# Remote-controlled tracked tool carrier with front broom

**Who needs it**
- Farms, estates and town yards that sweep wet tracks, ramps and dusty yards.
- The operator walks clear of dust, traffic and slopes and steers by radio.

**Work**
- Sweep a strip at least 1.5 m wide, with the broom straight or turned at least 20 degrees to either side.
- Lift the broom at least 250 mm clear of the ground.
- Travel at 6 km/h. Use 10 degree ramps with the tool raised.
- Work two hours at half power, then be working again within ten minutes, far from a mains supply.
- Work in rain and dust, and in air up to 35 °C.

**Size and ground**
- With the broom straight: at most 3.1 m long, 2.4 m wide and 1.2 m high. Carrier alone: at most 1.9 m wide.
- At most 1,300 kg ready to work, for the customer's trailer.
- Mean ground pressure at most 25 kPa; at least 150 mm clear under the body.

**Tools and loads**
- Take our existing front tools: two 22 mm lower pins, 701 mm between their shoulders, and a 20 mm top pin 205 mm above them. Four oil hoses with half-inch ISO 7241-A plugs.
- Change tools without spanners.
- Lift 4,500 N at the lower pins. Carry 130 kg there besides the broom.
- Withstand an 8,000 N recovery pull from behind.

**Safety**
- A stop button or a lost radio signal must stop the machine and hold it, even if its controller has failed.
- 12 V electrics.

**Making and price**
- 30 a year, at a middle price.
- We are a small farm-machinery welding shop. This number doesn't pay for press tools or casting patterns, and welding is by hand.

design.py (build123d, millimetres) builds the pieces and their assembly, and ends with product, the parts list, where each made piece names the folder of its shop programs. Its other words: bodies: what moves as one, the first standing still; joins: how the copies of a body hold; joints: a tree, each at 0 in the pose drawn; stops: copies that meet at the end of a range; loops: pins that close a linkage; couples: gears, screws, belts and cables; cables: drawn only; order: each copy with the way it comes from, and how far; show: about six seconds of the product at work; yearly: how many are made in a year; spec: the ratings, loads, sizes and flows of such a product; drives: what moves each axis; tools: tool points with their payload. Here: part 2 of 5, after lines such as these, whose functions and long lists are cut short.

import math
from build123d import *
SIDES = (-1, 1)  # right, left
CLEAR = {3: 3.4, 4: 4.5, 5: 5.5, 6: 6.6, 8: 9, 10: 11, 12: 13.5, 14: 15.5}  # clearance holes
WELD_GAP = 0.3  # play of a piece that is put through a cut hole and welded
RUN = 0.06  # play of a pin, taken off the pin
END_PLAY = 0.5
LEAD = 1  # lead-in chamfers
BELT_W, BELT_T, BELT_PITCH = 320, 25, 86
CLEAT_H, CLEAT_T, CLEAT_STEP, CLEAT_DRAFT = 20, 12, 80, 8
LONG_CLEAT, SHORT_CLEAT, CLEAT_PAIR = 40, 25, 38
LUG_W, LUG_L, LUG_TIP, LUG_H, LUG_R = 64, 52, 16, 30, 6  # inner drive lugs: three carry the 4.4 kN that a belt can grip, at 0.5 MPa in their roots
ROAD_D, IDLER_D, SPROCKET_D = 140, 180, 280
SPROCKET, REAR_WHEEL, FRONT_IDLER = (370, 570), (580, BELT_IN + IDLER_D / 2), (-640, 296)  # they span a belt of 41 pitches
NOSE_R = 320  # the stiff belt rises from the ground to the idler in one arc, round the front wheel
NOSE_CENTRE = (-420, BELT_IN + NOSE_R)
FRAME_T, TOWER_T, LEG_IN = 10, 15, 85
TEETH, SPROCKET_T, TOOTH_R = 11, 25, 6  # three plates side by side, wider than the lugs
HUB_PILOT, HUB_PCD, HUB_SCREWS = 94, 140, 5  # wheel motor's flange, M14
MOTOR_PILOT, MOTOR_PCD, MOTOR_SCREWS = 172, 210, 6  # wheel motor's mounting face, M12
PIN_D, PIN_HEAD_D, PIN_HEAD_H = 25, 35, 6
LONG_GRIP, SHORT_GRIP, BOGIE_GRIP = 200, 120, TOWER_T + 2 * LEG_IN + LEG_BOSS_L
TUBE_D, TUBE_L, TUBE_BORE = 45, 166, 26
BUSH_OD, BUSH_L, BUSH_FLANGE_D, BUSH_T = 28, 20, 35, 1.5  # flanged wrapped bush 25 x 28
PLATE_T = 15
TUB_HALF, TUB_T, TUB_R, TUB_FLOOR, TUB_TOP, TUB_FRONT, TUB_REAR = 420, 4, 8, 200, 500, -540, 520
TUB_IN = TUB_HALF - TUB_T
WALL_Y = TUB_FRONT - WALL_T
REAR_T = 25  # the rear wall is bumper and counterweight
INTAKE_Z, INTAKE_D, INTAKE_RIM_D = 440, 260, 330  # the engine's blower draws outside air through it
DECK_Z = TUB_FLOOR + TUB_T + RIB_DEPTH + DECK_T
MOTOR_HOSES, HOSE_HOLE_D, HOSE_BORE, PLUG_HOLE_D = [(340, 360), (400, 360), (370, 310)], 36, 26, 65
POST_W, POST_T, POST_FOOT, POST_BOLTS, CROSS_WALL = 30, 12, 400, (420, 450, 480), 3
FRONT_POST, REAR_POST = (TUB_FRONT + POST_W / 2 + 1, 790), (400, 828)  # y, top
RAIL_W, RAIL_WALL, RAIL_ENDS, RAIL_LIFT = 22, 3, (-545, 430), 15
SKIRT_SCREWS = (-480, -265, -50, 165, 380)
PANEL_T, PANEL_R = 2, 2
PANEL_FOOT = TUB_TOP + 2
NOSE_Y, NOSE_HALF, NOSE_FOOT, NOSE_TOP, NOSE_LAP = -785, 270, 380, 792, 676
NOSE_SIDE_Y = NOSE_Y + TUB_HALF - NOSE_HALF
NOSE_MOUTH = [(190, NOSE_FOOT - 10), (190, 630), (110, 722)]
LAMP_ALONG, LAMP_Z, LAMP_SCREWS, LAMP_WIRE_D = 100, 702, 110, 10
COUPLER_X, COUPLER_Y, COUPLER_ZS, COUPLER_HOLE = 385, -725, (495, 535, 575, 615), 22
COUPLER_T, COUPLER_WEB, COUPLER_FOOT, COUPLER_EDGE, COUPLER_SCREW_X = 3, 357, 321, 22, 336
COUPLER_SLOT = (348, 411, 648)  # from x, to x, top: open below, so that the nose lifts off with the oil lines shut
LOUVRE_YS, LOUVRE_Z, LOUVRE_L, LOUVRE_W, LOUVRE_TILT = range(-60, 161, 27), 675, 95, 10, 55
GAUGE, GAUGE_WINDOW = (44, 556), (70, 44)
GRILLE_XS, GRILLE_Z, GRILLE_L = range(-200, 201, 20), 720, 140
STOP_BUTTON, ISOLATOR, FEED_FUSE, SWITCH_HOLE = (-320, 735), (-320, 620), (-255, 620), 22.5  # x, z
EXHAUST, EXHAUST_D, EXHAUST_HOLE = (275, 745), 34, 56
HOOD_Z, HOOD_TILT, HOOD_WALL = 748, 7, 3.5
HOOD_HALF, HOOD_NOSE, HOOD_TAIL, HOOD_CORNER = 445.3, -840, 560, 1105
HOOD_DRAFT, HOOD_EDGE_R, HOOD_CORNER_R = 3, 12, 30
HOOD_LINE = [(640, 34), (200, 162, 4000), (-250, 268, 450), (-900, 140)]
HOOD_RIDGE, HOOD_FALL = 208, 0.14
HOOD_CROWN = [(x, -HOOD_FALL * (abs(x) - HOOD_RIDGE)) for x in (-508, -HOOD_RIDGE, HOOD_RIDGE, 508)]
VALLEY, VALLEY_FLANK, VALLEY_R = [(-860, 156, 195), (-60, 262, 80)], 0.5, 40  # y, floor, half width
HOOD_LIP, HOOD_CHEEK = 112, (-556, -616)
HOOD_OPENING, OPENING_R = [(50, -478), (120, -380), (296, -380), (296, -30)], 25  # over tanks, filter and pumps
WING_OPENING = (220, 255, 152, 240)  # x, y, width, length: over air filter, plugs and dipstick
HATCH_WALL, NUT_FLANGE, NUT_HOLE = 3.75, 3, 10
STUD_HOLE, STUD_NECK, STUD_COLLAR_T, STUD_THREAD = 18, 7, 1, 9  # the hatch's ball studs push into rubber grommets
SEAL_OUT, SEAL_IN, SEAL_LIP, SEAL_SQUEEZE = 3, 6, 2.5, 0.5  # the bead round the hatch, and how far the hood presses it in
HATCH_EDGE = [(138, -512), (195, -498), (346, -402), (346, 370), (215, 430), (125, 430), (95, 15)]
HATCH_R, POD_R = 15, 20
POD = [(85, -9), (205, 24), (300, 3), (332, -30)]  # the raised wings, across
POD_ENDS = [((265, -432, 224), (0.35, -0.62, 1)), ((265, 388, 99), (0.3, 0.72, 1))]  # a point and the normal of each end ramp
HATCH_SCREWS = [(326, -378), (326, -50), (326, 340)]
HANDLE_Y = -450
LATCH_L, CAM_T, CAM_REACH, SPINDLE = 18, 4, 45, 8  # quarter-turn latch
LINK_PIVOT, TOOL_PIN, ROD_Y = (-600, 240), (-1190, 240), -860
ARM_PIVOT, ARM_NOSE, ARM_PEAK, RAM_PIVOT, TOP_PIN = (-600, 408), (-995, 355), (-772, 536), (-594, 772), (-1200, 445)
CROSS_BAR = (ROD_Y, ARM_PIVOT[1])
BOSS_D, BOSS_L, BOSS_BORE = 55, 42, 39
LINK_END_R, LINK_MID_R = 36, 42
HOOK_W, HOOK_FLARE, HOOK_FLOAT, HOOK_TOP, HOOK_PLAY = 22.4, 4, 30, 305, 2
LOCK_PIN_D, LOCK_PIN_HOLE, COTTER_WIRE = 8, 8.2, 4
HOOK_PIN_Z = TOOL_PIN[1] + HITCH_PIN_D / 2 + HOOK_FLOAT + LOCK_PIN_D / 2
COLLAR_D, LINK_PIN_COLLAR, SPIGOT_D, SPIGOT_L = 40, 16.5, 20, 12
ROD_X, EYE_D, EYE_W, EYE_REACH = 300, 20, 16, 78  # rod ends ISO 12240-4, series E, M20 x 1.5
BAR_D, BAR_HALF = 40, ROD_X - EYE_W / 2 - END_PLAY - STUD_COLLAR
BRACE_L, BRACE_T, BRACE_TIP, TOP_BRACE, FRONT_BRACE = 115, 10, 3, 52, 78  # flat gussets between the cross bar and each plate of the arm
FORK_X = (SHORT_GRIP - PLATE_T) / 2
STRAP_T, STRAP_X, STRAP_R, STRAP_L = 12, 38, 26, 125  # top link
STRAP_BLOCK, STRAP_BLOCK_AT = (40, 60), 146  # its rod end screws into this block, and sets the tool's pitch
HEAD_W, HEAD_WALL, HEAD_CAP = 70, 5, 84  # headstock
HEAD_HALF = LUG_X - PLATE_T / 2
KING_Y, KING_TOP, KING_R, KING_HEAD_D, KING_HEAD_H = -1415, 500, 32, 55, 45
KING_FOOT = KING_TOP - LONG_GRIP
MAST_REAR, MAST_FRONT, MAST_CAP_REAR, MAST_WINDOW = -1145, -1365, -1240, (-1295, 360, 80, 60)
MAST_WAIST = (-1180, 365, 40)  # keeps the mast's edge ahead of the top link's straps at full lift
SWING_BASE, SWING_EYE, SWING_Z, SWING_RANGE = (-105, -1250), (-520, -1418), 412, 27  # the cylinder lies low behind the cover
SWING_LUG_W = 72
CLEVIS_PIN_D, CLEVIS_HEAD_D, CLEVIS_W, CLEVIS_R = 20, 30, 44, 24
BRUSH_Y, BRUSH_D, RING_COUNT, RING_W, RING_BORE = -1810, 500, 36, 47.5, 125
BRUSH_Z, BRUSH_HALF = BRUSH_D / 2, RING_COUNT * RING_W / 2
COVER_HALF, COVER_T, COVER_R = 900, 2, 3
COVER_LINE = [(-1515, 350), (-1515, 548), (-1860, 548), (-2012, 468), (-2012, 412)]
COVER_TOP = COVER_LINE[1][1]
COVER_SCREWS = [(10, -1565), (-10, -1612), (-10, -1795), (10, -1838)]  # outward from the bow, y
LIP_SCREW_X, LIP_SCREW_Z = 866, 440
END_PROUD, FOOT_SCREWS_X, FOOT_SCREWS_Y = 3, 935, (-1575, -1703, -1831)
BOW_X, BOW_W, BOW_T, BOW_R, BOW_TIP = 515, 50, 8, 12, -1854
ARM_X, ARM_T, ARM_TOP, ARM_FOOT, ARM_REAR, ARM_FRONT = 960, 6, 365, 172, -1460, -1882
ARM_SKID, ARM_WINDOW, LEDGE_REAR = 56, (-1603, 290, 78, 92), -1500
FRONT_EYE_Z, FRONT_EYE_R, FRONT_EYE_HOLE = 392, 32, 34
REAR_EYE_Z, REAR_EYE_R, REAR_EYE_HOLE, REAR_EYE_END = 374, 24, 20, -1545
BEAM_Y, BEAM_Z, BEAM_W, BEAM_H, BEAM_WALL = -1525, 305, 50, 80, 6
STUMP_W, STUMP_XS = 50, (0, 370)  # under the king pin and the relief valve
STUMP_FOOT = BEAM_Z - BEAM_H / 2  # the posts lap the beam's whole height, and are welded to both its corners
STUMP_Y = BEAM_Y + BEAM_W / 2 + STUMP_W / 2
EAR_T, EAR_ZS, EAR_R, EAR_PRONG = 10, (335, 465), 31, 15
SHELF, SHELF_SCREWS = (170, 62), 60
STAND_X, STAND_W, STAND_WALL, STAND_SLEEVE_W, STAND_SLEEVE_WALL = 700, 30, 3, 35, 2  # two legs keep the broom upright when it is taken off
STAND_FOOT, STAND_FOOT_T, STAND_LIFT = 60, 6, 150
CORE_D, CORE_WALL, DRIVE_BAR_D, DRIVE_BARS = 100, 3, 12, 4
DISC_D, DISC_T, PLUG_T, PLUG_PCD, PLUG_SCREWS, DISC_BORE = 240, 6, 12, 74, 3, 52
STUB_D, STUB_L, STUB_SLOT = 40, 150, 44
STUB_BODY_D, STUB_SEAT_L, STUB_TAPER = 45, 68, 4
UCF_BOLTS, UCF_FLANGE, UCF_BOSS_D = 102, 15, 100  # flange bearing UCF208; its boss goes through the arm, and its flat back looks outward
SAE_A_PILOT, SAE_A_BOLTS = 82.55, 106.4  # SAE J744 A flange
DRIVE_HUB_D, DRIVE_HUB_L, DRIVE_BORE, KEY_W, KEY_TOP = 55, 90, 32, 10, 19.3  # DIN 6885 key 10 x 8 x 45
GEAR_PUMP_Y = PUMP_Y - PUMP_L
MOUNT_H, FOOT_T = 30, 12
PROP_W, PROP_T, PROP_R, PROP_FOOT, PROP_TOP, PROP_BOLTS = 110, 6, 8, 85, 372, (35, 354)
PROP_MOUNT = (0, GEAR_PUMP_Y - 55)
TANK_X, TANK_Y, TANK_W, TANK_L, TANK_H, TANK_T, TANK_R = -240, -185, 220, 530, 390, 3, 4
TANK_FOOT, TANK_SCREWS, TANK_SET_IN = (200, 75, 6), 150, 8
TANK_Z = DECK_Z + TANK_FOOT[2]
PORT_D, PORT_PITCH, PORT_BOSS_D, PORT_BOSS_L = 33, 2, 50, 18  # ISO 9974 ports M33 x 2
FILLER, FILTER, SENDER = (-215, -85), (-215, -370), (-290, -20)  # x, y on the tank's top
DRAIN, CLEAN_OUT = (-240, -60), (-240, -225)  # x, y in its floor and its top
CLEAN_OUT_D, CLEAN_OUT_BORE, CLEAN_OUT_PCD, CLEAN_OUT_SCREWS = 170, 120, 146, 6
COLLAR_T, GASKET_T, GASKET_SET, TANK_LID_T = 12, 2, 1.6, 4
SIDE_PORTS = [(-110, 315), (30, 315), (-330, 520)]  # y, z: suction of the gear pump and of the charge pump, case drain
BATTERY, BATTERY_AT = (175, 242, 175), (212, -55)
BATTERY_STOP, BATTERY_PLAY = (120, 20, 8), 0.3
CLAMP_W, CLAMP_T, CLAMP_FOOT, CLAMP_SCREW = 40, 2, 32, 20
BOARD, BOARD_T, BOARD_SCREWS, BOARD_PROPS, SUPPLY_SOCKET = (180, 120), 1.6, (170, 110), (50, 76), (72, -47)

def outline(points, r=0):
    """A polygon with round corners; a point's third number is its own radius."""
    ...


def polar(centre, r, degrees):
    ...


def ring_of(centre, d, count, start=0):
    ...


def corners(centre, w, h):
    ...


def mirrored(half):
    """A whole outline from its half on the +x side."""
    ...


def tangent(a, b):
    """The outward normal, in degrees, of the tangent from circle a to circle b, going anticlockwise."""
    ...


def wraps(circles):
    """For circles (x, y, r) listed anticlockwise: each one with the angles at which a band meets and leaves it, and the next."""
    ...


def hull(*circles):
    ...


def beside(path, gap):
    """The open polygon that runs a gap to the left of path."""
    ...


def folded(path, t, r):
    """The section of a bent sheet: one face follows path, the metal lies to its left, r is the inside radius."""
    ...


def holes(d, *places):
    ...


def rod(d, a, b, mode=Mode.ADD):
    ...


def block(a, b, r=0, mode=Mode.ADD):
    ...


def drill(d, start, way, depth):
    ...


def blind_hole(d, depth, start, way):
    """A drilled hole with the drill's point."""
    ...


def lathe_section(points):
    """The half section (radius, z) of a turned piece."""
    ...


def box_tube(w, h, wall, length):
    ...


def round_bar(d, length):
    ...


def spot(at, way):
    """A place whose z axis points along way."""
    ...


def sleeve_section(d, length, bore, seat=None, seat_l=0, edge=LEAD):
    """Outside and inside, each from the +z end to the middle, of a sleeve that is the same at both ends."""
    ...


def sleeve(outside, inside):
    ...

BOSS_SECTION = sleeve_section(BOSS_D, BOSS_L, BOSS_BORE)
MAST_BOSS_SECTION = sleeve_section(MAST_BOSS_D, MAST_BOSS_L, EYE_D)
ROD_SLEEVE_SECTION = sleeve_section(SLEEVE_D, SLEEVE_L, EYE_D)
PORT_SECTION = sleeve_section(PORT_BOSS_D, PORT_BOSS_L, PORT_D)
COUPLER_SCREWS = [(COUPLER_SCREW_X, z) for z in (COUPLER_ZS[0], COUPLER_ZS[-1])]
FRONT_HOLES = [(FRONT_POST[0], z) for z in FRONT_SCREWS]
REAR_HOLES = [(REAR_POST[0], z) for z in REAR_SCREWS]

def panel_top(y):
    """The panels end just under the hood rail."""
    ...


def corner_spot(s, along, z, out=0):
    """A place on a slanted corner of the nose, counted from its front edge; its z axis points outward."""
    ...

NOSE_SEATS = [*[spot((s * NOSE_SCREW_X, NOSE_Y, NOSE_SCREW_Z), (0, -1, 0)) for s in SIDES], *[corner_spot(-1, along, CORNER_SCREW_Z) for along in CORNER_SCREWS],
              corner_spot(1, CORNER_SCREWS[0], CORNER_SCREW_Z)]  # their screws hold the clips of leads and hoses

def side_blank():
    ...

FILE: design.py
def make_right_panel():
    blank = side_blank()
    with BuildPart() as panel:
        with BuildSketch(Plane.YZ):
            add(blank)
            with Locations(*[(y, LOUVRE_Z) for y in LOUVRE_YS]):
                SlotOverall(LOUVRE_L, LOUVRE_W, rotation=LOUVRE_TILT, mode=Mode.SUBTRACT)
            with Locations(GAUGE):
                SlotOverall(*GAUGE_WINDOW, rotation=90, mode=Mode.SUBTRACT)
        extrude(amount=PANEL_T / 2, both=True)
    return panel.part


def make_nose_panel():
    lap = FRONT_POST[0] + POST_W / 2
    path = mirrored([(NOSE_HALF, NOSE_Y), (TUB_HALF, NOSE_SIDE_Y), (TUB_HALF, lap)])
    section = Pos(0, 0, NOSE_FOOT) * folded(path[3:] + path[:3], PANEL_T, PANEL_R)
    with BuildPart() as nose:
        extrude(section, NOSE_TOP - NOSE_FOOT, dir=(0, 0, 1))
        block((-TUB_HALF, WALL_Y - 4, NOSE_FOOT), (TUB_HALF, lap, PANEL_FOOT), mode=Mode.SUBTRACT)
        block((-TUB_HALF, WALL_Y - 4, NOSE_LAP), (TUB_HALF, lap, NOSE_TOP), mode=Mode.SUBTRACT)
        with BuildSketch(Plane.XZ.offset(-NOSE_Y)):
            add(outline(mirrored(NOSE_MOUTH), 8))
        extrude(amount=-PANEL_T, mode=Mode.SUBTRACT)
        with BuildSketch(Plane.YZ):
            with Locations(*FRONT_HOLES):
                Circle(CLEAR[6] / 2)
        extrude(amount=TUB_HALF, both=True, mode=Mode.SUBTRACT)
        for s in SIDES:
            with BuildSketch(Plane(corner_spot(s, LAMP_ALONG, LAMP_Z))):
                Circle(LAMP_WIRE_D / 2)
                with GridLocations(LAMP_SCREWS, 0, 2, 1):
                    Circle(CLEAR[5] / 2)
            extrude(amount=-PANEL_T, mode=Mode.SUBTRACT)
        near, far, top = [(x - NOSE_HALF) * math.sqrt(2) for x in COUPLER_SLOT[:2]] + [COUPLER_SLOT[2]]
        with BuildSketch(Plane(corner_spot(1, (near + far) / 2, NOSE_FOOT))):
            RectangleRounded(round(far - near), 2 * (top - NOSE_FOOT), 8)
        with BuildSketch(*map(Plane, NOSE_SEATS)):
            Circle(CLEAR[6] / 2)
        extrude(amount=-PANEL_T, mode=Mode.SUBTRACT)
    return nose.part


def make_coupler_bracket():
    """Stands on the front wall, and holds each coupler in line with its port of the valve block."""
    low, high = COUPLER_ZS[0] - COUPLER_EDGE, COUPLER_ZS[-1] + COUPLER_EDGE
    section = Pos(0, 0, low) * folded([(COUPLER_X + COUPLER_EDGE, COUPLER_Y), (COUPLER_WEB, COUPLER_Y), (COUPLER_WEB, WALL_Y), (COUPLER_FOOT, WALL_Y)], COUPLER_T, COUPLER_T)
    with BuildPart() as bracket:
        extrude(section, high - low, dir=(0, 0, 1))
        for z in COUPLER_ZS:
            drill(COUPLER_HOLE + END_PLAY, (COUPLER_X, COUPLER_Y, z), (0, -1, 0), COUPLER_T)
        for x, z in COUPLER_SCREWS:
            drill(CLEAR[8], (x, WALL_Y, z), (0, -1, 0), COUPLER_T)
    return bracket.part


REAR_Y = TUB_REAR + REAR_T


def make_rear_panel():
    lap, knee = REAR_POST[0] - POST_W / 2, TUB_REAR - 10
    section = Pos(0, 0, PANEL_FOOT) * folded([(TUB_HALF, lap), (TUB_HALF, REAR_Y), (-TUB_HALF, REAR_Y), (-TUB_HALF, lap)], PANEL_T, PANEL_R)
    with BuildPart() as panel:
        extrude(section, panel_top(knee) - PANEL_FOOT, dir=(0, 0, 1))
        with BuildSketch(Plane.YZ):
            Polygon((lap, panel_top(lap)), (knee, panel_top(knee)), (lap, panel_top(knee)), align=None)
            with Locations(*REAR_HOLES):
                Circle(CLEAR[6] / 2)
        extrude(amount=TUB_HALF, both=True, mode=Mode.SUBTRACT)
        with BuildSketch(Plane.XZ.offset(-REAR_Y)):
            with Locations(*[(x, GRILLE_Z) for x in GRILLE_XS]):
                SlotOverall(GRILLE_L, LOUVRE_W, rotation=90)
            with Locations(STOP_BUTTON, ISOLATOR, FEED_FUSE):
                Circle(SWITCH_HOLE / 2)
            with Locations(EXHAUST):
                Circle(EXHAUST_HOLE / 2)
            with Locations((0, INTAKE_Z)):
                Circle(INTAKE_RIM_D / 2 + 2)
        extrude(amount=PANEL_T, mode=Mode.SUBTRACT)
    return panel.part


def roof(crown, lift):
    """All under the hood's side line as it is carried across by a crown (x, rise); lift moves the skin outward."""
    line = beside([p[:2] for p in HOOD_LINE], -lift)
    points = [(*p, q[2] + lift if len(q) > 2 else 0) for p, q in zip(line, HOOD_LINE)]
    side = Plane.YZ * outline([*points, (line[-1][0], -200), (line[0][0], -200)])
    across = beside(crown, lift)
    with BuildPart() as mass:
        for a, b in zip(across, across[1:]):
            extrude(Pos(a[0], 0, a[1] - lift) * side, math.dist(a, b), dir=(b[0] - a[0], 0, b[1] - a[1]))
    return mass.part


def valley(lift):
    """The channel down the middle of the nose."""
    with BuildPart() as channel:
        for y, floor, half in VALLEY:
            line = beside([(-half - 200, floor + 200 * VALLEY_FLANK), (-half, floor), (half, floor), (half + 200, floor + 200 * VALLEY_FLANK)], lift)
            with BuildSketch(Plane.XZ.offset(-y)):
                add(outline([line[0], (*line[1], VALLEY_R - lift), (*line[2], VALLEY_R - lift), line[3]]))
        loft(ruled=True)
    return channel.part


def hood_form(inset, foot=0):
    """The hood as a solid, inset from its outside, and carried on down by foot."""
    grow = foot * math.tan(math.radians(HOOD_DRAFT)) - inset
    half, nose, tail, corner = HOOD_HALF + grow, HOOD_NOSE - grow, HOOD_TAIL + grow, HOOD_CORNER + grow * math.sqrt(2)
    top, channel = roof(HOOD_CROWN, -inset), valley(-inset)
    with BuildPart() as form:
        with BuildSketch(Plane.XY.offset(-foot)):
            add(outline(mirrored([(corner + nose, nose), (half, half - corner), (half, tail)])))
        extrude(amount=320 + foot, taper=HOOD_DRAFT)
        fillet([e for e in form.edges() if abs(e.tangent_at(0).Z) > 0.9], HOOD_CORNER_R - inset)
        add(top, mode=Mode.INTERSECT)
        skirt = [e for f in form.faces() if abs(f.normal_at().Z) < 0.5 for e in f.edges()]
        fillet([e for f in form.faces() if f.normal_at().Z > 0.5 for e in f.edges() if e in skirt], HOOD_EDGE_R - inset)
        add(channel, mode=Mode.SUBTRACT)
    return form.part


def hatch_spots():
    """Where the hatch's screws and its handle stand on the hood, square to its skin."""
    spots = []
    for s in SIDES:
        for x, y in HATCH_SCREWS:
            a, b = next((a, b) for a, b in zip(HOOD_LINE, HOOD_LINE[1:]) if b[0] < y <= a[0])
            slope = (b[1] - a[1]) / (b[0] - a[0])
            spots.append(spot((s * x, y, a[1] + slope * (y - a[0]) - HOOD_FALL * (x - HOOD_RIDGE)), (s * HOOD_FALL, -slope, 1)))
    a, b = VALLEY
    slope = (b[1] - a[1]) / (b[0] - a[0])
    return [*spots, spot((0, HANDLE_Y, a[1] + slope * (HANDLE_Y - a[0])), (0, -slope, 1))]


def skirt_spots():
    return [spot((s * (TUB_IN + RAIL_W), y, RAIL_LIFT), (s, 0, 0)) for s in SIDES for y in SKIRT_SCREWS]


def hood_openings():
    x, y, width, length = WING_OPENING
    return [outline(mirrored(HOOD_OPENING), OPENING_R), *[outline([(s * x + i * width / 2, y + j * length / 2) for i, j in mirrored([(1, -1), (1, 1)])], OPENING_R) for s in SIDES]]


def make_hood():
    outside, inside = hood_form(0), hood_form(HOOD_WALL, 5)
    openings = hood_openings()
    with BuildPart() as hood:
        add(outside)
        add(inside, mode=Mode.SUBTRACT)
        with BuildSketch(Plane.YZ):
            Polygon((HOOD_CHEEK[0], 0), (HOOD_CHEEK[1], HOOD_LIP), (HOOD_NOSE - 1, HOOD_LIP), (HOOD_NOSE - 1, -1), (HOOD_CHEEK[0], -1), align=None)
        extrude(amount=HOOD_HALF + 1, both=True, mode=Mode.SUBTRACT)
        with BuildSketch():
            add(openings)
        extrude(amount=320, mode=Mode.SUBTRACT)
        with Locations(*hatch_spots()[:-1]):
            Cylinder(STUD_HOLE / 2, 20, mode=Mode.SUBTRACT)
        with Locations(*skirt_spots()):
            Cylinder(CLEAR[6] / 2, 20, mode=Mode.SUBTRACT)
    return hood.part


def hatch_form(lift):
    """All under the hatch's skin, lift above the hood's."""
    wing = roof(POD, lift).split(Plane(POD_ENDS[0][0], z_dir=POD_ENDS[0][1]).offset(lift), Keep.BOTTOM)
    wing = wing.split(Plane(POD_ENDS[1][0], z_dir=POD_ENDS[1][1]).offset(lift), Keep.BOTTOM)
    tops = [face for face in wing.faces() if face.normal_at().Z > 0.3]
    creases = [edge for edge in wing.edges() if len(normals := [face.normal_at(edge @ 0.5) for face in tops if edge in face.edges()]) == 2 and normals[0].get_angle(normals[1]) > 10]
    wing, base, channel = wing.fillet(POD_R + lift, creases), roof(HOOD_CROWN, lift), valley(lift)
    with BuildPart() as form:
        add(base)
        add(wing)
        add(wing.mirror(Plane.YZ))
        add(channel, mode=Mode.SUBTRACT)
    return form.part


def make_hatch():
    outside, inside = hatch_form(NUT_FLANGE + HATCH_WALL), hatch_form(NUT_FLANGE)
    with BuildPart() as hatch:
        with BuildSketch():
            add(outline(mirrored(HATCH_EDGE), HATCH_R))
        extrude(amount=320)
        add(outside, mode=Mode.INTERSECT)
        add(inside, mode=Mode.SUBTRACT)
        with Locations(*hatch_spots()[:-1]):
            Cylinder(CLEAR[5] / 2, 24, mode=Mode.SUBTRACT)
        with Locations(hatch_spots()[-1]):
            Cylinder(SWITCH_HOLE / 2, 24, mode=Mode.SUBTRACT)
    return hatch.part


def make_hatch_seal():
    """A rubber channel that grips the hatch's edge and presses on the hood."""
    edge, top = outline(mirrored(HATCH_EDGE), HATCH_R), NUT_FLANGE + HATCH_WALL
    outer, inner, root = [offset(edge, by) for by in (SEAL_OUT, -SEAL_IN, 0.05)]
    sheet = (extrude(root, 320, dir=(0, 0, 1)) & hatch_form(top + 0.02)) - hatch_form(NUT_FLANGE - 0.02)
    above, below = hatch_form(top + SEAL_LIP), hatch_form(-SEAL_SQUEEZE)
    with BuildPart() as seal:
        with BuildSketch():
            add(outer)
            add(inner, mode=Mode.SUBTRACT)
        extrude(amount=320)
        add(above, mode=Mode.INTERSECT)
        add(below, mode=Mode.SUBTRACT)
        add(sheet, mode=Mode.SUBTRACT)
    return seal.part


# ---------------------------------------------------------------- hitch

def make_lift_plate():
    with BuildPart() as plate:
        with BuildSketch(Plane.YZ):
            add(hull((*ARM_PIVOT, 36), (*ARM_PEAK, 10), (*ARM_NOSE, 30)))
            holes(TUBE_D + WELD_GAP, ARM_PIVOT)
            holes(BAR_D + WELD_GAP, CROSS_BAR)
            holes(PIN_D, ARM_NOSE)
        extrude(amount=PLATE_T / 2, both=True)
    return plate.part


def make_cross_bar():
    with BuildPart() as bar:
        with BuildSketch():
            Circle(BAR_D / 2)
        extrude(amount=BAR_HALF, both=True)
        for s in SIDES:
            blind_hole(SPIGOT_D, SPIGOT_L + 2, (0, 0, s * BAR_HALF), (0, 0, -s))
    return bar.part


def bar_gusset(reach):
    """Its foot lies along the cross bar, and its back on the arm's plate; z runs along the bar."""
    foot = BAR_D / 2
    with BuildPart() as gusset:
        with BuildSketch(Plane.YZ):
            Polygon((foot, 0), (foot + reach, 0), (foot + reach, BRACE_TIP), (foot + BRACE_TIP, BRACE_L), (foot, BRACE_L), align=None)
        extrude(amount=BRACE_T / 2, both=True)
    return gusset.part


def make_top_gusset():
    return bar_gusset(TOP_BRACE)


def make_front_gusset():
    return bar_gusset(FRONT_BRACE)


def make_rod_sleeve():
    """Tapped right through. With its lower eye off the stud, half a turn of that rod end sets the link 0.75 higher."""
    return sleeve(*ROD_SLEEVE_SECTION)


def make_lower_link():
    middle, (y, z), mouth = (ROD_Y, LINK_PIVOT[1]), TOOL_PIN, HOOK_W / 2
    with BuildPart() as link:
        with BuildSketch(Plane.YZ):
            add(hull((*LINK_PIVOT, LINK_MID_R), (*middle, LINK_MID_R)))
            add(hull((*middle, LINK_MID_R), (*TOOL_PIN, LINK_END_R)))
            with Locations((y, 0)):
                add(outline(mirrored([(LINK_END_R, z), (LINK_END_R, HOOK_TOP, 6)])))
                add(outline(mirrored([(mouth, z), (mouth, HOOK_TOP - 3 * HOOK_FLARE), (mouth + HOOK_FLARE, HOOK_TOP)])), mode=Mode.SUBTRACT)
            holes(HOOK_W, TOOL_PIN)
            holes(BOSS_D + WELD_GAP, LINK_PIVOT)
            holes(SPIGOT_D + WELD_GAP, middle)
        extrude(amount=PLATE_T / 2, both=True)
        drill(LOCK_PIN_HOLE, (0, y - LINK_END_R, HOOK_PIN_Z), (0, 1, 0), 2 * LINK_END_R)
    return link.part


def make_link_boss():
    return sleeve(*BOSS_SECTION)


def make_top_strap():
    """Origin: its pin; z runs along the top link."""
    with BuildPart() as strap:
        with BuildSketch(Plane.YZ):
            add(hull((0, 0, STRAP_R), (0, STRAP_L, STRAP_R)))
            holes(PIN_D, (0, 0))
        extrude(amount=STRAP_T / 2, both=True)
    return strap.part


def make_strap_spacer():
    with BuildPart() as spacer:
        with BuildSketch():
            Rectangle(*STRAP_BLOCK)
        extrude(amount=STRAP_X - STRAP_T / 2, both=True)
        drill(EYE_D, (0, STRAP_BLOCK[1] / 2, 0), (0, -1, 0), STRAP_BLOCK[1])
    return spacer.part


def make_head_beam():
    return box_tube(HEAD_W, HEAD_W, HEAD_WALL, 2 * HEAD_HALF)


def make_head_cap():
    with BuildPart() as cap:
        with BuildSketch(Plane.YZ):
            RectangleRounded(HEAD_CAP, HEAD_CAP, 16)
            holes(SPIGOT_D + WELD_GAP, (0, 0))
        extrude(amount=PLATE_T / 2, both=True)
    return cap.part


def make_mast_plate():
    y, z = TOOL_PIN
    top, low = KING_TOP - PLATE_T, z - HEAD_W / 2 - 15
    with BuildPart() as mast:
        with BuildSketch(Plane.YZ):
            add(outline([(MAST_REAR + 5, low, 15), (MAST_REAR + 5, KING_FOOT, 40), MAST_WAIST, (TOP_PIN[0] + 35, top, 25), (MAST_FRONT, top), (MAST_FRONT, KING_FOOT - 10, 10), (y - 55, low, 20)]))
            with Locations(TOOL_PIN):
                RectangleRounded(HEAD_W + WELD_GAP, HEAD_W + WELD_GAP, 2 * HEAD_WALL, mode=Mode.SUBTRACT)
            holes(EYE_D, TOP_PIN)
            with Locations(MAST_WINDOW[:2]):
                RectangleRounded(*MAST_WINDOW[2:], 25, mode=Mode.SUBTRACT)
        extrude(amount=PLATE_T / 2, both=True)
    return mast.part


def make_mast_boss():
    return sleeve(*MAST_BOSS_SECTION)


def make_king_top_plate():
    """Lies on the mast."""
    half, rear = SHORT_GRIP / 2 - 6, MAST_CAP_REAR
    with BuildPart() as plate:
        with BuildSketch():
            add(hull((0, KING_Y, KING_R), (half - 10, MAST_FRONT + 10, 10), (half - 10, rear - 10, 10), (10 - half, rear - 10, 10), (10 - half, MAST_FRONT + 10, 10)))
            holes(PIN_D, (0, KING_Y))
        extrude(amount=-PLATE_T)
    return plate.part


def make_swing_lug():
    """Stands out from the mast's right plate, and carries the swing cylinder."""
    root = -SHORT_GRIP / 2 - SWING_BASE[0]
    with BuildPart() as lug:
        with BuildSketch():
            add(outline([(root, -SWING_LUG_W / 2), (root, SWING_LUG_W / 2), (-CLEVIS_R, CLEVIS_R - 4, CLEVIS_R - 2), (-CLEVIS_R, 4 - CLEVIS_R, CLEVIS_R - 2)]))
            holes(CLEVIS_PIN_D, (0, 0))
        extrude(amount=PLATE_T / 2, both=True)
    return lug.part


def make_king_foot_plate():
    half, rear = FORK_X - PLATE_T / 2, TOOL_PIN[0] - HEAD_W
    with BuildPart() as plate:
        with BuildSketch():
            add(outline(mirrored([(KING_R, KING_Y - KING_R, KING_R - 2), (KING_R, KING_Y + 10), (half, MAST_FRONT - 10), (half, rear)])))
            holes(PIN_D, (0, KING_Y))
        extrude(amount=PLATE_T)
    return plate.part


# ---------------------------------------------------------------- broom

BEAM_HALF = ARM_X - ARM_T
BRUSH_AXIS = (BRUSH_Y, BRUSH_Z)
UCF_HOLES = corners(BRUSH_AXIS, UCF_BOLTS, UCF_BOLTS)
BRUSH_MOTOR_HOLES = ring_of(BRUSH_AXIS, SAE_A_BOLTS, 2)


def make_broom_beam():
    return box_tube(BEAM_W, BEAM_H, BEAM_WALL, 2 * BEAM_HALF)


def make_broom_post():
    return box_tube(STUMP_W, STUMP_W, BEAM_WALL, KING_TOP - PLATE_T - STUMP_FOOT)


def make_swing_post():
    return box_tube(STUMP_W, STUMP_W, BEAM_WALL, SWING_Z - PLATE_T / 2 - STUMP_FOOT)


def make_king_ear():
    """Its fork goes round the post, and is welded to three of its walls."""
    half, post_y = STUMP_W / 2 + EAR_PRONG, STUMP_Y - KING_Y
    with BuildPart() as ear:
        with BuildSketch():
            add(outline(mirrored([(half, post_y - STUMP_W / 2 + 2 * BEAM_WALL, 10), (half, post_y + STUMP_W / 2), (EAR_R, EAR_R, EAR_R - 2)])))
            with Locations((0, post_y)):
                RectangleRounded(STUMP_W + WELD_GAP, STUMP_W + WELD_GAP, 2 * BEAM_WALL, mode=Mode.SUBTRACT)
            holes(TUBE_D + WELD_GAP, (0, 0))
        extrude(amount=EAR_T / 2, both=True)
    return ear.part


def make_swing_ear():
    half, front = STUMP_W / 2 + 6, STUMP_Y - STUMP_W / 2 - 6 - SWING_EYE[1]
    with BuildPart() as ear:
        with BuildSketch():
            add(hull((0, 0, CLEVIS_R), (6 - half, front + STUMP_W + 6, 6), (6 - half, front + 6, 6), (half - 6, front + 6, 6), (half - 6, front + STUMP_W + 6, 6)))
            holes(CLEVIS_PIN_D, (0, 0))
        extrude(amount=PLATE_T / 2, both=True)
    return ear.part


def make_valve_shelf():
    with BuildPart() as shelf:
        with BuildSketch():
            RectangleRounded(*SHELF, 6)
            holes(8, *[(s * SHELF_SCREWS, 0) for s in SIDES])
        extrude(amount=-PLATE_T)
    return shelf.part


STAND_L = BEAM_Z + BEAM_H / 2 - STAND_FOOT_T


def make_stand_sleeve():
    blank = box_tube(STAND_SLEEVE_W, STAND_SLEEVE_W, STAND_SLEEVE_WALL, BEAM_H)
    with BuildPart() as stand_sleeve:
        add(blank)
        drill(LOCK_PIN_HOLE, (STAND_SLEEVE_W / 2, 0, BEAM_H / 2), (-1, 0, 0), STAND_SLEEVE_W)
    return stand_sleeve.part


STAND_HOLES = [BEAM_Z - STAND_FOOT_T - lift for lift in (STAND_LIFT, 0)]  # raised for work, and down on the floor


def make_stand_leg():
    blank = box_tube(STAND_W, STAND_W, STAND_WALL, STAND_L)
    with BuildPart() as stand:
        add(blank)
        for z in STAND_HOLES:
            drill(CLEAR[LOCK_PIN_D], (STAND_W / 2, 0, z), (-1, 0, 0), STAND_W)
    return stand.part

def make_stand_foot():
    with BuildPart() as foot:
        with BuildSketch():
            RectangleRounded(STAND_FOOT, STAND_FOOT, 10)
            holes(8, (0, 0))  # drains the leg
        extrude(amount=STAND_FOOT_T)
    return foot.part


def side_arm():
    """The left arm before its motor's holes: a web with a window and two lifting eyes, bent outward along its foot."""
    web, rear_top, front_top, front_root = ARM_X - ARM_T, REAR_EYE_Z + REAR_EYE_R, FRONT_EYE_Z + FRONT_EYE_R, ARM_FRONT + 2 * FRONT_EYE_R
    section = Plane.XZ.offset(-ARM_REAR) * folded([(web + ARM_SKID, ARM_FOOT + ARM_T), (ARM_X, ARM_FOOT + ARM_T), (ARM_X, front_top + ARM_T)], ARM_T, ARM_T)
    with BuildPart() as arm:
        extrude(section, ARM_REAR - ARM_FRONT, dir=(0, -1, 0))
        with BuildSketch(Plane.YZ.offset(web)):
            add(outline([(ARM_REAR, ARM_FOOT), (ARM_REAR, rear_top, 12), (ARM_REAR - 2 * REAR_EYE_R, rear_top, 20), (REAR_EYE_END, ARM_TOP, 20), (front_root, ARM_TOP, 12),
                         (front_root, front_top, FRONT_EYE_R - 1), (ARM_FRONT, front_top, FRONT_EYE_R - 1), (ARM_FRONT, ARM_FOOT)]))
            holes(REAR_EYE_HOLE, (ARM_REAR - REAR_EYE_R, REAR_EYE_Z))
            holes(FRONT_EYE_HOLE, (ARM_FRONT + FRONT_EYE_R, FRONT_EYE_Z))
            with Locations(ARM_WINDOW[:2]):
                RectangleRounded(*ARM_WINDOW[2:], 10, mode=Mode.SUBTRACT)
        extrude(amount=ARM_SKID, mode=Mode.INTERSECT)
    return arm.part


def make_motor_arm():
    blank = side_arm()
    with BuildPart() as arm:
        add(blank)
        drill(SAE_A_PILOT + WELD_GAP, (ARM_X, *BRUSH_AXIS), (-1, 0, 0), ARM_T)
        for hole in BRUSH_MOTOR_HOLES:
            drill(CLEAR[12], (ARM_X, *hole), (-1, 0, 0), ARM_T)
    return arm.part


def make_bearing_arm():
    """The brush's stub shaft comes in through the slot, and the bearing's boss through the hole at its end."""
    blank = side_arm().mirror(Plane.YZ)
    with BuildPart() as arm:
        add(blank)
        with BuildSketch(Plane.YZ.offset(-ARM_X)):
            with Locations((ARM_FRONT, BRUSH_Z)):
                SlotCenterToCenter(2 * (BRUSH_Y - ARM_FRONT), STUB_SLOT)
            with Locations(BRUSH_AXIS):
                Circle(UCF_BOSS_D / 2 + 1)
            with Locations(*UCF_HOLES):
                Circle(CLEAR[14] / 2)
        extrude(amount=ARM_T, mode=Mode.SUBTRACT)
    return arm.part


def make_arm_ledge():
    """The arm's top flange, on which the cover stands."""
    with BuildPart() as ledge:
        with BuildSketch():
            add(outline([(COVER_HALF, ARM_FRONT, 6), (BEAM_HALF, ARM_FRONT), (BEAM_HALF, LEDGE_REAR), (COVER_HALF, LEDGE_REAR, 6)]))
            holes(CLEAR[8], *[(FOOT_SCREWS_X, y) for y in FOOT_SCREWS_Y])
        extrude(amount=ARM_T / 2, both=True)
    return ledge.part


def make_cover_bow():
    back, top = COVER_LINE[0][0] - 2 * COVER_T, COVER_TOP - COVER_T
    section = Plane.YZ * folded([(back, BEAM_Z + BEAM_H / 2), (back, top), (BOW_TIP, top)], BOW_T, BOW_R)
    with BuildPart() as bow:
        extrude(section, BOW_W / 2, both=True)
        for x, y in COVER_SCREWS:
            for s in SIDES:  # both rows, so that one piece serves either side
                drill(8, (s * x, y, top), (0, 0, -1), BOW_T)
    return bow.part


COVER_HOLES = [(s * (BOW_X + x), y) for s in SIDES for x, y in COVER_SCREWS]
LIP_HOLES = [(s * LIP_SCREW_X, COVER_LINE[-1][0], LIP_SCREW_Z) for s in SIDES]


def make_broom_cover():
    section = Plane.YZ * folded(COVER_LINE, COVER_T, COVER_R)
    with BuildPart() as cover:
        extrude(section, COVER_HALF - COVER_T, both=True)
        for hole in COVER_HOLES:
            drill(CLEAR[8], (*hole, COVER_TOP), (0, 0, -1), COVER_T)
        for hole in LIP_HOLES:
            drill(CLEAR[8], hole, (0, 1, 0), COVER_T)
    return cover.part


def make_left_end_plate():
    """Closes the cover, and stands on the arm by its foot."""
    inner, edge = COVER_HALF - COVER_T, beside(COVER_LINE, -END_PROUD)
    knee = ARM_TOP + 3 * COVER_T
    section = Plane.XZ.offset(-edge[0][0]) * folded([(inner, COVER_TOP + END_PROUD), (inner, ARM_TOP), (BEAM_HALF - 1, ARM_TOP)], COVER_T, COVER_T)
    with BuildPart() as plate:
        extrude(section, edge[0][0] - edge[-1][0], dir=(0, -1, 0))
        with BuildSketch(Plane.YZ.offset(inner)):
            add(outline([(edge[0][0], ARM_TOP), *[(*p, 4) for p in edge[1:]], (ARM_FRONT, knee), (ARM_FRONT, ARM_TOP)]))
        extrude(amount=ARM_X - inner, mode=Mode.INTERSECT)
        for y in FOOT_SCREWS_Y:
            drill(CLEAR[8], (FOOT_SCREWS_X, y, ARM_TOP), (0, 0, 1), COVER_T)
    return plate.part


def make_right_end_plate():
    left = make_left_end_plate()
    with BuildPart() as plate:
        add(left.mirror(Plane.YZ))
    return plate.part


def make_core_tube():
    with BuildPart() as tube:
        with BuildSketch():
            Circle(CORE_D / 2)
            Circle(CORE_D / 2 - CORE_WALL, mode=Mode.SUBTRACT)
        extrude(amount=BRUSH_HALF, both=True)
    return tube.part


def make_drive_bar():
    return round_bar(DRIVE_BAR_D, 2 * BRUSH_HALF - 20)


PLUG_HOLES = ring_of((0, 0), PLUG_PCD, PLUG_SCREWS)


def make_core_plug():
    with BuildPart() as plug:
        with BuildSketch():
            Circle(CORE_D / 2 - CORE_WALL - WELD_GAP / 2)
            holes(STUB_BODY_D + WELD_GAP, (0, 0))
            holes(8, *PLUG_HOLES)
        extrude(amount=PLUG_T)
    return plug.part


def make_retaining_plate():
    with BuildPart() as plate:
        with BuildSketch():
            Circle(DISC_D / 2)
            holes(DISC_BORE, (0, 0))
            holes(CLEAR[8], *PLUG_HOLES)
        extrude(amount=DISC_T)
    return plate.part


def make_drive_disc():
    with BuildPart() as disc:
        with BuildSketch():
            Circle(DISC_D / 2)
            holes(DRIVE_HUB_D + WELD_GAP, (0, 0))
        extrude(amount=DISC_T)
    return disc.part


STUB_R = (STUB_D - 0.02) / 2
STUB_SECTION = ([(STUB_R - LEAD, -STUB_L), (STUB_R, LEAD - STUB_L), (STUB_R, STUB_SEAT_L - STUB_L), (STUB_BODY_D / 2, STUB_SEAT_L + STUB_TAPER - STUB_L)],
                [(STUB_BODY_D / 2 - LEAD, 0), (STUB_BODY_D / 2, -LEAD)])
DRIVE_HUB_SECTION = sleeve_section(DRIVE_HUB_D, DRIVE_HUB_L, DRIVE_BORE)


def make_stub_shaft():
    seat, root = STUB_SECTION
    with BuildPart() as shaft:
        revolve(lathe_section([(0, -STUB_L), *seat, *root[::-1], (0, 0)]), Axis.Z)
    return shaft.part


def make_drive_hub():
    blank = sleeve(*DRIVE_HUB_SECTION)
    with BuildPart() as hub:
        add(blank)
        block((0, -KEY_W / 2, -DRIVE_HUB_L / 2), (KEY_TOP, KEY_W / 2, DRIVE_HUB_L / 2), mode=Mode.SUBTRACT)
    return hub.part


# ---------------------------------------------------------------- tank, brackets and board

TANK_SIDE = TANK_W / 2 - TANK_SET_IN


def make_tank_shell():
    """Top, outer side and floor."""
    half = TANK_W / 2
    section = Plane.XZ * folded([(half, TANK_H), (-half, TANK_H), (-half, 0), (half, 0)], TANK_T, TANK_R)
    with BuildPart() as shell:
        extrude(section, TANK_L / 2, both=True)
        drill(PORT_D + 3, (-half, GAUGE[0] - TANK_Y, GAUGE[1] - TANK_Z), (1, 0, 0), TANK_T)
        for d, (x, y), z in (*[(PORT_D + 3, p, TANK_H) for p in (FILLER, FILTER, SENDER)], (CLEAN_OUT_BORE, CLEAN_OUT, TANK_H), (PORT_D + 3, DRAIN, TANK_T)):
            drill(d, (x - TANK_X, y - TANK_Y, z), (0, 0, -1), TANK_T)
    return shell.part


def tank_inside(side, top):
    """The room within the shell, across."""
    wall = TANK_T - TANK_W / 2
    return outline([(wall, TANK_T, TANK_R), (side, TANK_T), (side, top), (wall, top, TANK_R)])


def make_tank_cover():
    """Inner side and both ends, set in from the shell's edges for a fillet weld."""
    end, wall = TANK_L / 2 - TANK_SET_IN, TANK_T - TANK_W / 2
    section = folded([(wall, -end), (TANK_SIDE, -end), (TANK_SIDE, end), (wall, end)], TANK_T, TANK_R)
    across = Plane.XZ * tank_inside(TANK_W, TANK_H - TANK_T)
    with BuildPart() as cover:
        extrude(section, TANK_H, dir=(0, 0, 1))
        extrude(across, TANK_L, both=True, mode=Mode.INTERSECT)
        for y, z in SIDE_PORTS:
            drill(PORT_D + 3, (TANK_SIDE, y - TANK_Y, z - TANK_Z), (-1, 0, 0), TANK_T)
    return cover.part


def make_tank_baffle():
    """Stands between the returning oil and the suction ports; the notch at its foot lets both rooms drain."""
    with BuildPart() as baffle:
        with BuildSketch(Plane.XZ):
            add(tank_inside(TANK_SIDE - TANK_T - 1, TANK_H * 0.6))
            holes(2 * PORT_D, (-TANK_W / 4, 2 * PORT_D))
            holes(20, (TANK_W / 4, TANK_T))
        extrude(amount=TANK_T)
    return baffle.part


def make_tank_foot():
    width, length, thickness = TANK_FOOT
    with BuildPart() as foot:
        with BuildSketch():
            RectangleRounded(width, length, 8)
            holes(CLEAR[8], *[(s * TANK_SCREWS / 2, length / 4) for s in SIDES])
        extrude(amount=thickness)
    return foot.part


CLEAN_OUT_HOLES = ring_of((0, 0), CLEAN_OUT_PCD, CLEAN_OUT_SCREWS)


def clean_out_disc(thickness, screw_hole, *bore):
    with BuildPart() as disc:
        with BuildSketch():
            Circle(CLEAN_OUT_D / 2)
            holes(screw_hole, *CLEAN_OUT_HOLES)
            for d in bore:
                holes(d, (0, 0))
        extrude(amount=thickness)
    return disc.part


def make_tank_collar():
    """Round the opening through which the tank is flushed and wiped out."""
    return clean_out_disc(COLLAR_T, 6, CLEAN_OUT_BORE)


def make_tank_gasket():
    return clean_out_disc(GASKET_T, CLEAR[6], CLEAN_OUT_BORE)


def make_tank_lid():
    return clean_out_disc(TANK_LID_T, CLEAR[6])


def make_port_boss():
    return sleeve(*PORT_SECTION)


PROP_Z = DECK_Z + MOUNT_H
PROP_HOLES = [(s * PROP_BOLTS[0], PROP_BOLTS[1]) for s in SIDES]


def make_pump_bracket():
    section = Plane.YZ * folded([(GEAR_PUMP_Y - PROP_FOOT, PROP_Z), (GEAR_PUMP_Y, PROP_Z), (GEAR_PUMP_Y, PROP_TOP)], PROP_T, PROP_R)
    with BuildPart() as bracket:
        extrude(section, PROP_W / 2, both=True)
        drill(CLEAR[10], (*PROP_MOUNT, PROP_Z), (0, 0, 1), PROP_T)
        for x, z in PROP_HOLES:
            drill(CLEAR[10], (x, GEAR_PUMP_Y, z), (0, -1, 0), PROP_T)
    return bracket.part


def make_battery_stop():
    with BuildPart() as stop:
        with BuildSketch():
            RectangleRounded(*BATTERY_STOP[:2], 4)
        extrude(amount=BATTERY_STOP[2])
    return stop.part


def make_battery_clamp():
    """One of two; its lip lies on the battery's top."""
    half, top = BATTERY[0] / 2 + BATTERY_PLAY, BATTERY[2]
    section = Plane.XZ * folded([(half - CLAMP_FOOT, top), (half, top), (half, 0), (half + CLAMP_FOOT, 0)], CLAMP_T, CLAMP_T)
    with BuildPart() as clamp:
        extrude(section, CLAMP_W / 2, both=True)
        drill(CLEAR[8], (BATTERY[0] / 2 + CLAMP_SCREW, 0, 0), (0, 0, 1), CLAMP_T)
    return clamp.part


BOARD_HOLES = corners((0, 0), *BOARD_SCREWS) + corners((0, 0), *BOARD_PROPS)


def make_control_board():
    with BuildPart() as board:
        with BuildSketch():
            Rectangle(*BOARD)
            holes(3.2, *BOARD_HOLES)
            holes(3, *[(SUPPLY_SOCKET[0] + s * 6.2, SUPPLY_SOCKET[1] - 6) for s in SIDES])  # pegs of the supply's socket
        extrude(amount=BOARD_T)
    return board.part


# ---------------------------------------------------------------- standard parts

HEX = {6: (10, 4, 5.2, 7), 8: (13, 5.3, 6.8, 9.2), 10: (16, 6.4, 8.4, 11.4), 12: (18, 7.5, 10.8, 14.4), 14: (21, 8.8, 12.8, 17), 20: (30, 0, 10, 0)}  # across flats, head, nut, lock nut
CAP = {6: 10, 8: 13, 10: 16, 12: 18}
BUTTON = {3: (5.7, 1.65, 2), 4: (7.6, 2.2, 2.5), 5: (9.5, 2.75, 3), 6: (10.5, 3.3, 4), 8: (14, 4.4, 5)}


def hexagon(across, z0, z1, mode=Mode.ADD):
    add(Solid.extrude(Face(Wire.make_polygon([(*p, z0) for p in ring_of((0, 0), across / math.cos(math.pi / 6), 6)])), (0, 0, z1 - z0)), mode=mode)


def make_hex_bolt(d, length):
    with BuildPart() as bolt:
        hexagon(HEX[d][0], 0, HEX[d][1])
        rod(d, (0, 0, 0), (0, 0, -length))
    return bolt.part


def make_cap_screw(d, length):
    with BuildPart() as screw:
        rod(CAP[d], (0, 0, 0), (0, 0, d))
        rod(d, (0, 0, 0), (0, 0, -length))
        hexagon(d - 2 + (d < 8), 0.45 * d, d, Mode.SUBTRACT)
    return screw.part


def make_button_screw(d, length):
    across, high, key = BUTTON[d]
    with BuildPart() as screw:
        revolve(lathe_section([(0, -length), (d / 2, -length), (d / 2, 0), (across / 2, 0), (across / 2, 0.15 * high), (0.42 * across, 0.6 * high), (0.25 * across, high), (0, high)]), Axis.Z)
        hexagon(key, 0.4 * high, high, Mode.SUBTRACT)
    return screw.part


def make_set_screw(d, length):
    with BuildPart() as screw:
        rod(d, (0, 0, 0), (0, 0, -length))
        hexagon(d / 2, -d / 3, 0, Mode.SUBTRACT)
    return screw.part


def make_nut(d, locking=False):
    across, _, high, collar = HEX[d]
    with BuildPart() as nut:
        hexagon(across, 0, high)
        if locking:
            rod(0.9 * across, (0, 0, high), (0, 0, collar))
        drill(d, (0, 0, 0), (0, 0, 1), 2 * high)
    return nut.part


def make_ring(bore, outside, high):
    with BuildPart() as ring:
        with BuildSketch():
            Circle(outside / 2)
            holes(bore, (0, 0))
        extrude(amount=high)
    return ring.part


def make_flanged_bush():
    with BuildPart() as bush:
        rod(BUSH_FLANGE_D, (0, 0, 0), (0, 0, BUSH_T))
        rod(BUSH_OD, (0, 0, 0), (0, 0, -BUSH_L))
        drill(PIN_D, (0, 0, BUSH_T), (0, 0, -1), BUSH_L + BUSH_T)
    return bush.part


def make_lock_pin(grip):
    """Its button lets the two balls behind the work sink in."""
    r, tip, ball = (LOCK_PIN_D - RUN) / 2, -grip - LOCK_PIN_D, 1.3
    with BuildPart() as lock_pin:
        revolve(lathe_section([(0, tip), (r - LEAD, tip), (r, tip + LEAD), (r, 0), (7, 0), (7, 16), (11, 19), (11, 23), (4, 23), (4, 27), (0, 27)]), Axis.Z)
        with Locations(*[(0, s * (r + 0.5 - ball), -grip - ball) for s in SIDES]):
            Sphere(ball)
    return lock_pin.part


COTTER_Z = -SHORT_GRIP - END_PLAY - COTTER_WIRE / 2


def make_top_pin():
    r, tip = (EYE_D - RUN) / 2, COTTER_Z - 10
    with BuildPart() as top_pin:
        revolve(lathe_section([(0, tip), (r - 2 * LEAD, tip), (r, tip + 4 * LEAD), (r, 0), (15, 0), (15, 4), (15 - LEAD, 5), (0, 5)]), Axis.Z)
        drill(COTTER_WIRE + 0.2, (-EYE_D, 0, COTTER_Z), (1, 0, 0), 2 * EYE_D)
    return top_pin.part


def make_top_cotter():
    """Its straight leg goes through the pin, and its bent one springs round it."""
    hug = (EYE_D + COTTER_WIRE) / 2
    flat = hug * math.tan(math.pi / 8)
    with BuildLine() as path:
        FilletPolyline((28, 0), (-52, 0), (-52, 22), (-30, 22), (-flat - 7, hug - 7), (-flat, hug), (flat, hug), (flat + 7, hug - 7), (28, 16), radius=3)
    with BuildPart() as cotter:
        with BuildSketch(Plane.YZ.offset(28)):
            Circle(COTTER_WIRE / 2)
        sweep(path=path.line)
    return cotter.part


def make_well_nut():
    with BuildPart() as nut:
        rod(14, (0, 0, 0), (0, 0, NUT_FLANGE))
        rod(NUT_HOLE, (0, 0, 0), (0, 0, -14))
        drill(5, (0, 0, NUT_FLANGE), (0, 0, -1), 20)
    return nut.part


def make_hatch_handle():
    """The latch's housing, with its T-handle and square spindle."""
    with BuildPart() as handle:
        rod(SWITCH_D, (0, 0, 0), (0, 0, -LATCH_L))
        rod(28, (0, 0, 0), (0, 0, 4))
        rod(20, (0, 0, 0), (0, 0, 18))
        block((-7, -30, 16), (7, 30, 27), 4)
        block((-SPINDLE / 2, -SPINDLE / 2, 0), (SPINDLE / 2, SPINDLE / 2, 0.2 - LATCH_L - CAM_T))
        drill(6, (0, 0, -LATCH_L - CAM_T), (0, 0, 1), 12)
    return handle.part


def make_latch_cam():
    """Shut, it lies under the edge of the hood's opening; a quarter turn swings it into the opening."""
    under = -HATCH_WALL - NUT_FLANGE - HOOD_WALL
    section = Plane.YZ * folded([(11, -LATCH_L), (-17, -LATCH_L), (-27, under), (-CAM_REACH, under)], CAM_T, 2)
    with BuildPart() as cam:
        extrude(section, 10, both=True)
        with BuildSketch(Plane.XY.offset(-LATCH_L)):
            Rectangle(SPINDLE + 0.1, SPINDLE + 0.1)
        extrude(amount=-CAM_T, mode=Mode.SUBTRACT)
    return cam.part


def make_hatch_stud():
    """Origin: the hatch's underside."""
    neck, ball = STUD_NECK / 2, -NUT_FLANGE - HOOD_WALL - 2
    with BuildPart() as ball_stud:
        revolve(lathe_section([(0, 0), (6, 0), (6, -STUD_COLLAR_T), (neck, -STUD_COLLAR_T), (neck, ball), (neck + 0.7, ball - 1.5), (neck + 0.7, ball - 3), (2, ball - 7), (0, ball - 7)]), Axis.Z)
        drill(5, (0, 0, 0), (0, 0, -1), STUD_THREAD)
    return ball_stud.part


def make_grommet(hole, wall, bore):
    with BuildPart() as grommet:
        rod(hole, (0, 0, 0), (0, 0, -wall))
        rod(hole + 3, (0, 0, 0), (0, 0, 2))
        add(Solid.make_cone(hole / 2 - 0.5, hole / 2 + 1.5, 2, Plane.XY.offset(-wall - 2)))
        drill(bore, (0, 0, 2), (0, 0, -1), wall + 4)
    return grommet.part


# ---------------------------------------------------------------- bought units

BELT_WHEELS = [(*SPROCKET, SPROCKET_D / 2), (*FRONT_IDLER, IDLER_D / 2), (*NOSE_CENTRE, NOSE_R), (*REAR_WHEEL, IDLER_D / 2)]
CORD = TEETH * BELT_PITCH / math.tau - SPROCKET_D / 2  # the steel cords lie this deep in the belt
SPROCKET_ANGLE = tangent(BELT_WHEELS[-1], BELT_WHEELS[0])  # a pocket faces the first lug


def belt_stations():
    """A place on the belt's inner face, with its outward direction in degrees, at every half pitch."""
    runs = []
    for this, start, end, after in wraps(BELT_WHEELS):
        a, b = polar(this, this[2], end), polar(after, after[2], end)
        runs += [(math.radians(end - start) * (this[2] + CORD), this, start, end), (math.dist(a, b), None, (a, b), end)]
    length = sum(run[0] for run in runs)
    count = 2 * round(length / BELT_PITCH)
    for k in range(count):
        along = k * length / count
        for run, wheel_at, start, end in runs:
            if along <= run:
                share = along / run
                angle = start + (end - start) * share if wheel_at else end
                yield (polar(wheel_at, wheel_at[2], angle) if wheel_at else [p + (q - p) * share for p, q in zip(*start)]), angle
                break
            along -= run


def cleat(width):
    """Its root is sunk into the belt, which curves away under it."""
    sunk = 2
    spread = 2 * (CLEAT_H + sunk) * math.tan(math.radians(CLEAT_DRAFT))
    return Solid.extrude_taper(Face.make_rect(width + spread, CLEAT_T + spread, Plane.XY.offset(BELT_T - sunk)), (0, 0, CLEAT_H + sunk), CLEAT_DRAFT)


def make_rubber_track():
    outside, inside = [Plane.YZ * hull(*[(y, z, r + grow) for y, z, r in BELT_WHEELS]) for grow in (BELT_T, 0)]
    lug = extrude(Plane.YZ * outline(mirrored([(LUG_L / 2, 4), (LUG_L / 2, 0), (LUG_TIP / 2, -LUG_H, LUG_R)])), LUG_W / 2, both=True).solid()
    long, short = cleat(LONG_CLEAT), cleat(SHORT_CLEAT)
    rows = ([lug, *[Pos((i - 1.5) * CLEAT_STEP, 0, 0) * long for i in range(4)]],
            [Pos((i - 1) * CLEAT_STEP + s * CLEAT_PAIR / 2, 0, 0) * short for i in range(3) for s in SIDES])
    knobs = [Location((0, y, z), (angle - 90, 0, 0)) * knob for k, ((y, z), angle) in enumerate(belt_stations()) for knob in rows[k % 2]]
    with BuildPart() as track:
        extrude(outside, BELT_W / 2, both=True)
        extrude(inside, BELT_W / 2, both=True, mode=Mode.SUBTRACT)
        add(knobs, clean=False)
        split(bisect_by=Plane.XY)
    return track.part


MOTOR_BACK, MOTOR_FLANGE, MOTOR_NOSE, HUB_T = 95, 15, LEG_IN + TOWER_T - SPROCKET_T / 2, 18
MOTOR_PORTS = [(y - SPROCKET[0], -108, z) for (y, _), z in zip(MOTOR_HOSES, (-48, -48, -80))] + [(0, -108, -26)]  # the two mains, brake, case drain


def make_track_motor():
    nose = MOTOR_NOSE - HUB_T - 2
    with BuildPart() as motor:
        revolve(lathe_section([(0, -MOTOR_BACK), (85, -MOTOR_BACK), (95, 10 - MOTOR_BACK), (95, -MOTOR_FLANGE), (121, -MOTOR_FLANGE), (121, 0), (MOTOR_PILOT / 2, 0),
                               (MOTOR_PILOT / 2, TOWER_T), (75, TOWER_T + 4), (75, nose), (30.1, nose), (30.1, nose - 60), (0, nose - 60)]), Axis.Z)
        for (x, y, z), d in zip(MOTOR_PORTS, (32, 32, 20, 18)):
            rod(d, (x, y, z), (x, -70, z))
        for hole in ring_of((0, 0), MOTOR_PCD, MOTOR_SCREWS):
            drill(12, (*hole, 0), (0, 0, -1), MOTOR_FLANGE)
    return motor.part


def make_motor_hub():
    with BuildPart() as hub:
        rod(HUB_PILOT, (0, 0, 0), (0, 0, 8))
        rod(MOTOR_PILOT - 2, (0, 0, 0), (0, 0, -HUB_T))
        rod(60, (0, 0, 0), (0, 0, -HUB_T - 61.5))
        for hole in ring_of((0, 0), HUB_PCD, HUB_SCREWS):
            drill(14, (*hole, 0), (0, 0, -1), HUB_T)
    return hub.part


def make_rod_end():
    with BuildPart() as end:
        rod(52, (-EYE_W / 2 + 1, 0, 0), (EYE_W / 2 - 1, 0, 0))
        rod(30, (-EYE_W / 2, 0, 0), (EYE_W / 2, 0, 0))
        rod(EYE_D, (0, 0, 20), (0, 0, EYE_REACH))
        drill(EYE_D, (-EYE_W, 0, 0), (1, 0, 0), 2 * EYE_W)
    return end.part


ELBOW_L, FERRULE_AT, FERRULE_L, RAM_THREAD = 36, 22, 80, (18, 1.5, 8)
RAM_LENGTH = math.dist(RAM_PIVOT, ARM_NOSE)
SWING_LENGTH = math.dist(SWING_BASE, SWING_EYE)
BASE_PORT, SWING_PORTS = (0, 66, 62), [(0, 75, z) for z in (150, 190)]
GLAND_PORT = Location((0, 0, 305), (0, 0, 30)) * Location(Plane((42, 0, 0), x_dir=(0, 0, -1), z_dir=(1, 0, 0)))


def barrel(bore, outside, stem, start, end, base, gland):
    rod(outside, (0, 0, start), (0, 0, end))
    rod(bore + 0.1, (0, 0, start + base), (0, 0, end - gland), Mode.SUBTRACT)
    drill(stem + 0.1, (0, 0, end), (0, 0, -1), gland + 2)


def make_lift_barrel():
    """It closes to 400 between its eyes."""
    _, y, z = BASE_PORT
    with BuildPart() as ram:
        rod(TUBE_D, (-TUBE_L / 2 - BUSH_T, 0, 0), (TUBE_L / 2 + BUSH_T, 0, 0))
        rod(40, (0, 0, 15), (0, 0, 35))
        rod(22, BASE_PORT, (0, 33, z))
        rod(18, (0, y - 12, z), (ELBOW_L, y - 12, z))
        rod(26, GLAND_PORT.position, (0, 0, GLAND_PORT.position.Z))
        barrel(63, 73, 35, 30, 365, 25, 60)
        drill(RAM_THREAD[0], GLAND_PORT.position, -Plane(GLAND_PORT).z_dir, RAM_THREAD[2] + 1)
        drill(PIN_D, (-TUBE_L, 0, 0), (1, 0, 0), 2 * TUBE_L)
    return ram.part


def make_ram_elbow():
    """With the hose's nut and ferrule, which lie along x."""
    with BuildPart() as elbow:
        rod(RAM_THREAD[0], (0, 0, -RAM_THREAD[2]), (0, 0, FERRULE_AT + 9))
        hexagon(24, 0, 8)
        with Locations(Location((0, 0, FERRULE_AT), (0, 90, 0))):
            Cylinder(8, FERRULE_L, align=(Align.CENTER, Align.CENTER, Align.MIN))
        with BuildSketch(Plane.YZ.offset(18)):
            with Locations((0, FERRULE_AT)):
                RegularPolygon(11, 6, major_radius=False)
        extrude(amount=18)
        rod(20, (44, 0, FERRULE_AT), (FERRULE_L, 0, FERRULE_AT))
    return elbow.part


def make_lift_piston():
    half = STRAP_X - STRAP_T / 2 - END_PLAY
    with BuildPart() as piston:
        rod(44, (-half, 0, 0), (half, 0, 0))
        rod(35, (0, 0, -12), (0, 0, -300))
        rod(63, (0, 0, -296), (0, 0, -345))
        drill(PIN_D, (-half, 0, 0), (1, 0, 0), 2 * half)
    return piston.part


def clevis(way):
    rod(40, (-CLEVIS_W / 2, 0, 0), (CLEVIS_W / 2, 0, 0))
    block((-CLEVIS_W / 2, -20, 0), (CLEVIS_W / 2, 20, way * 46))
    block((-PLATE_T / 2 - END_PLAY, -21, -way * 21), (PLATE_T / 2 + END_PLAY, 21, way * 36), mode=Mode.SUBTRACT)
    drill(CLEVIS_PIN_D, (-CLEVIS_W, 0, 0), (1, 0, 0), 2 * CLEVIS_W)
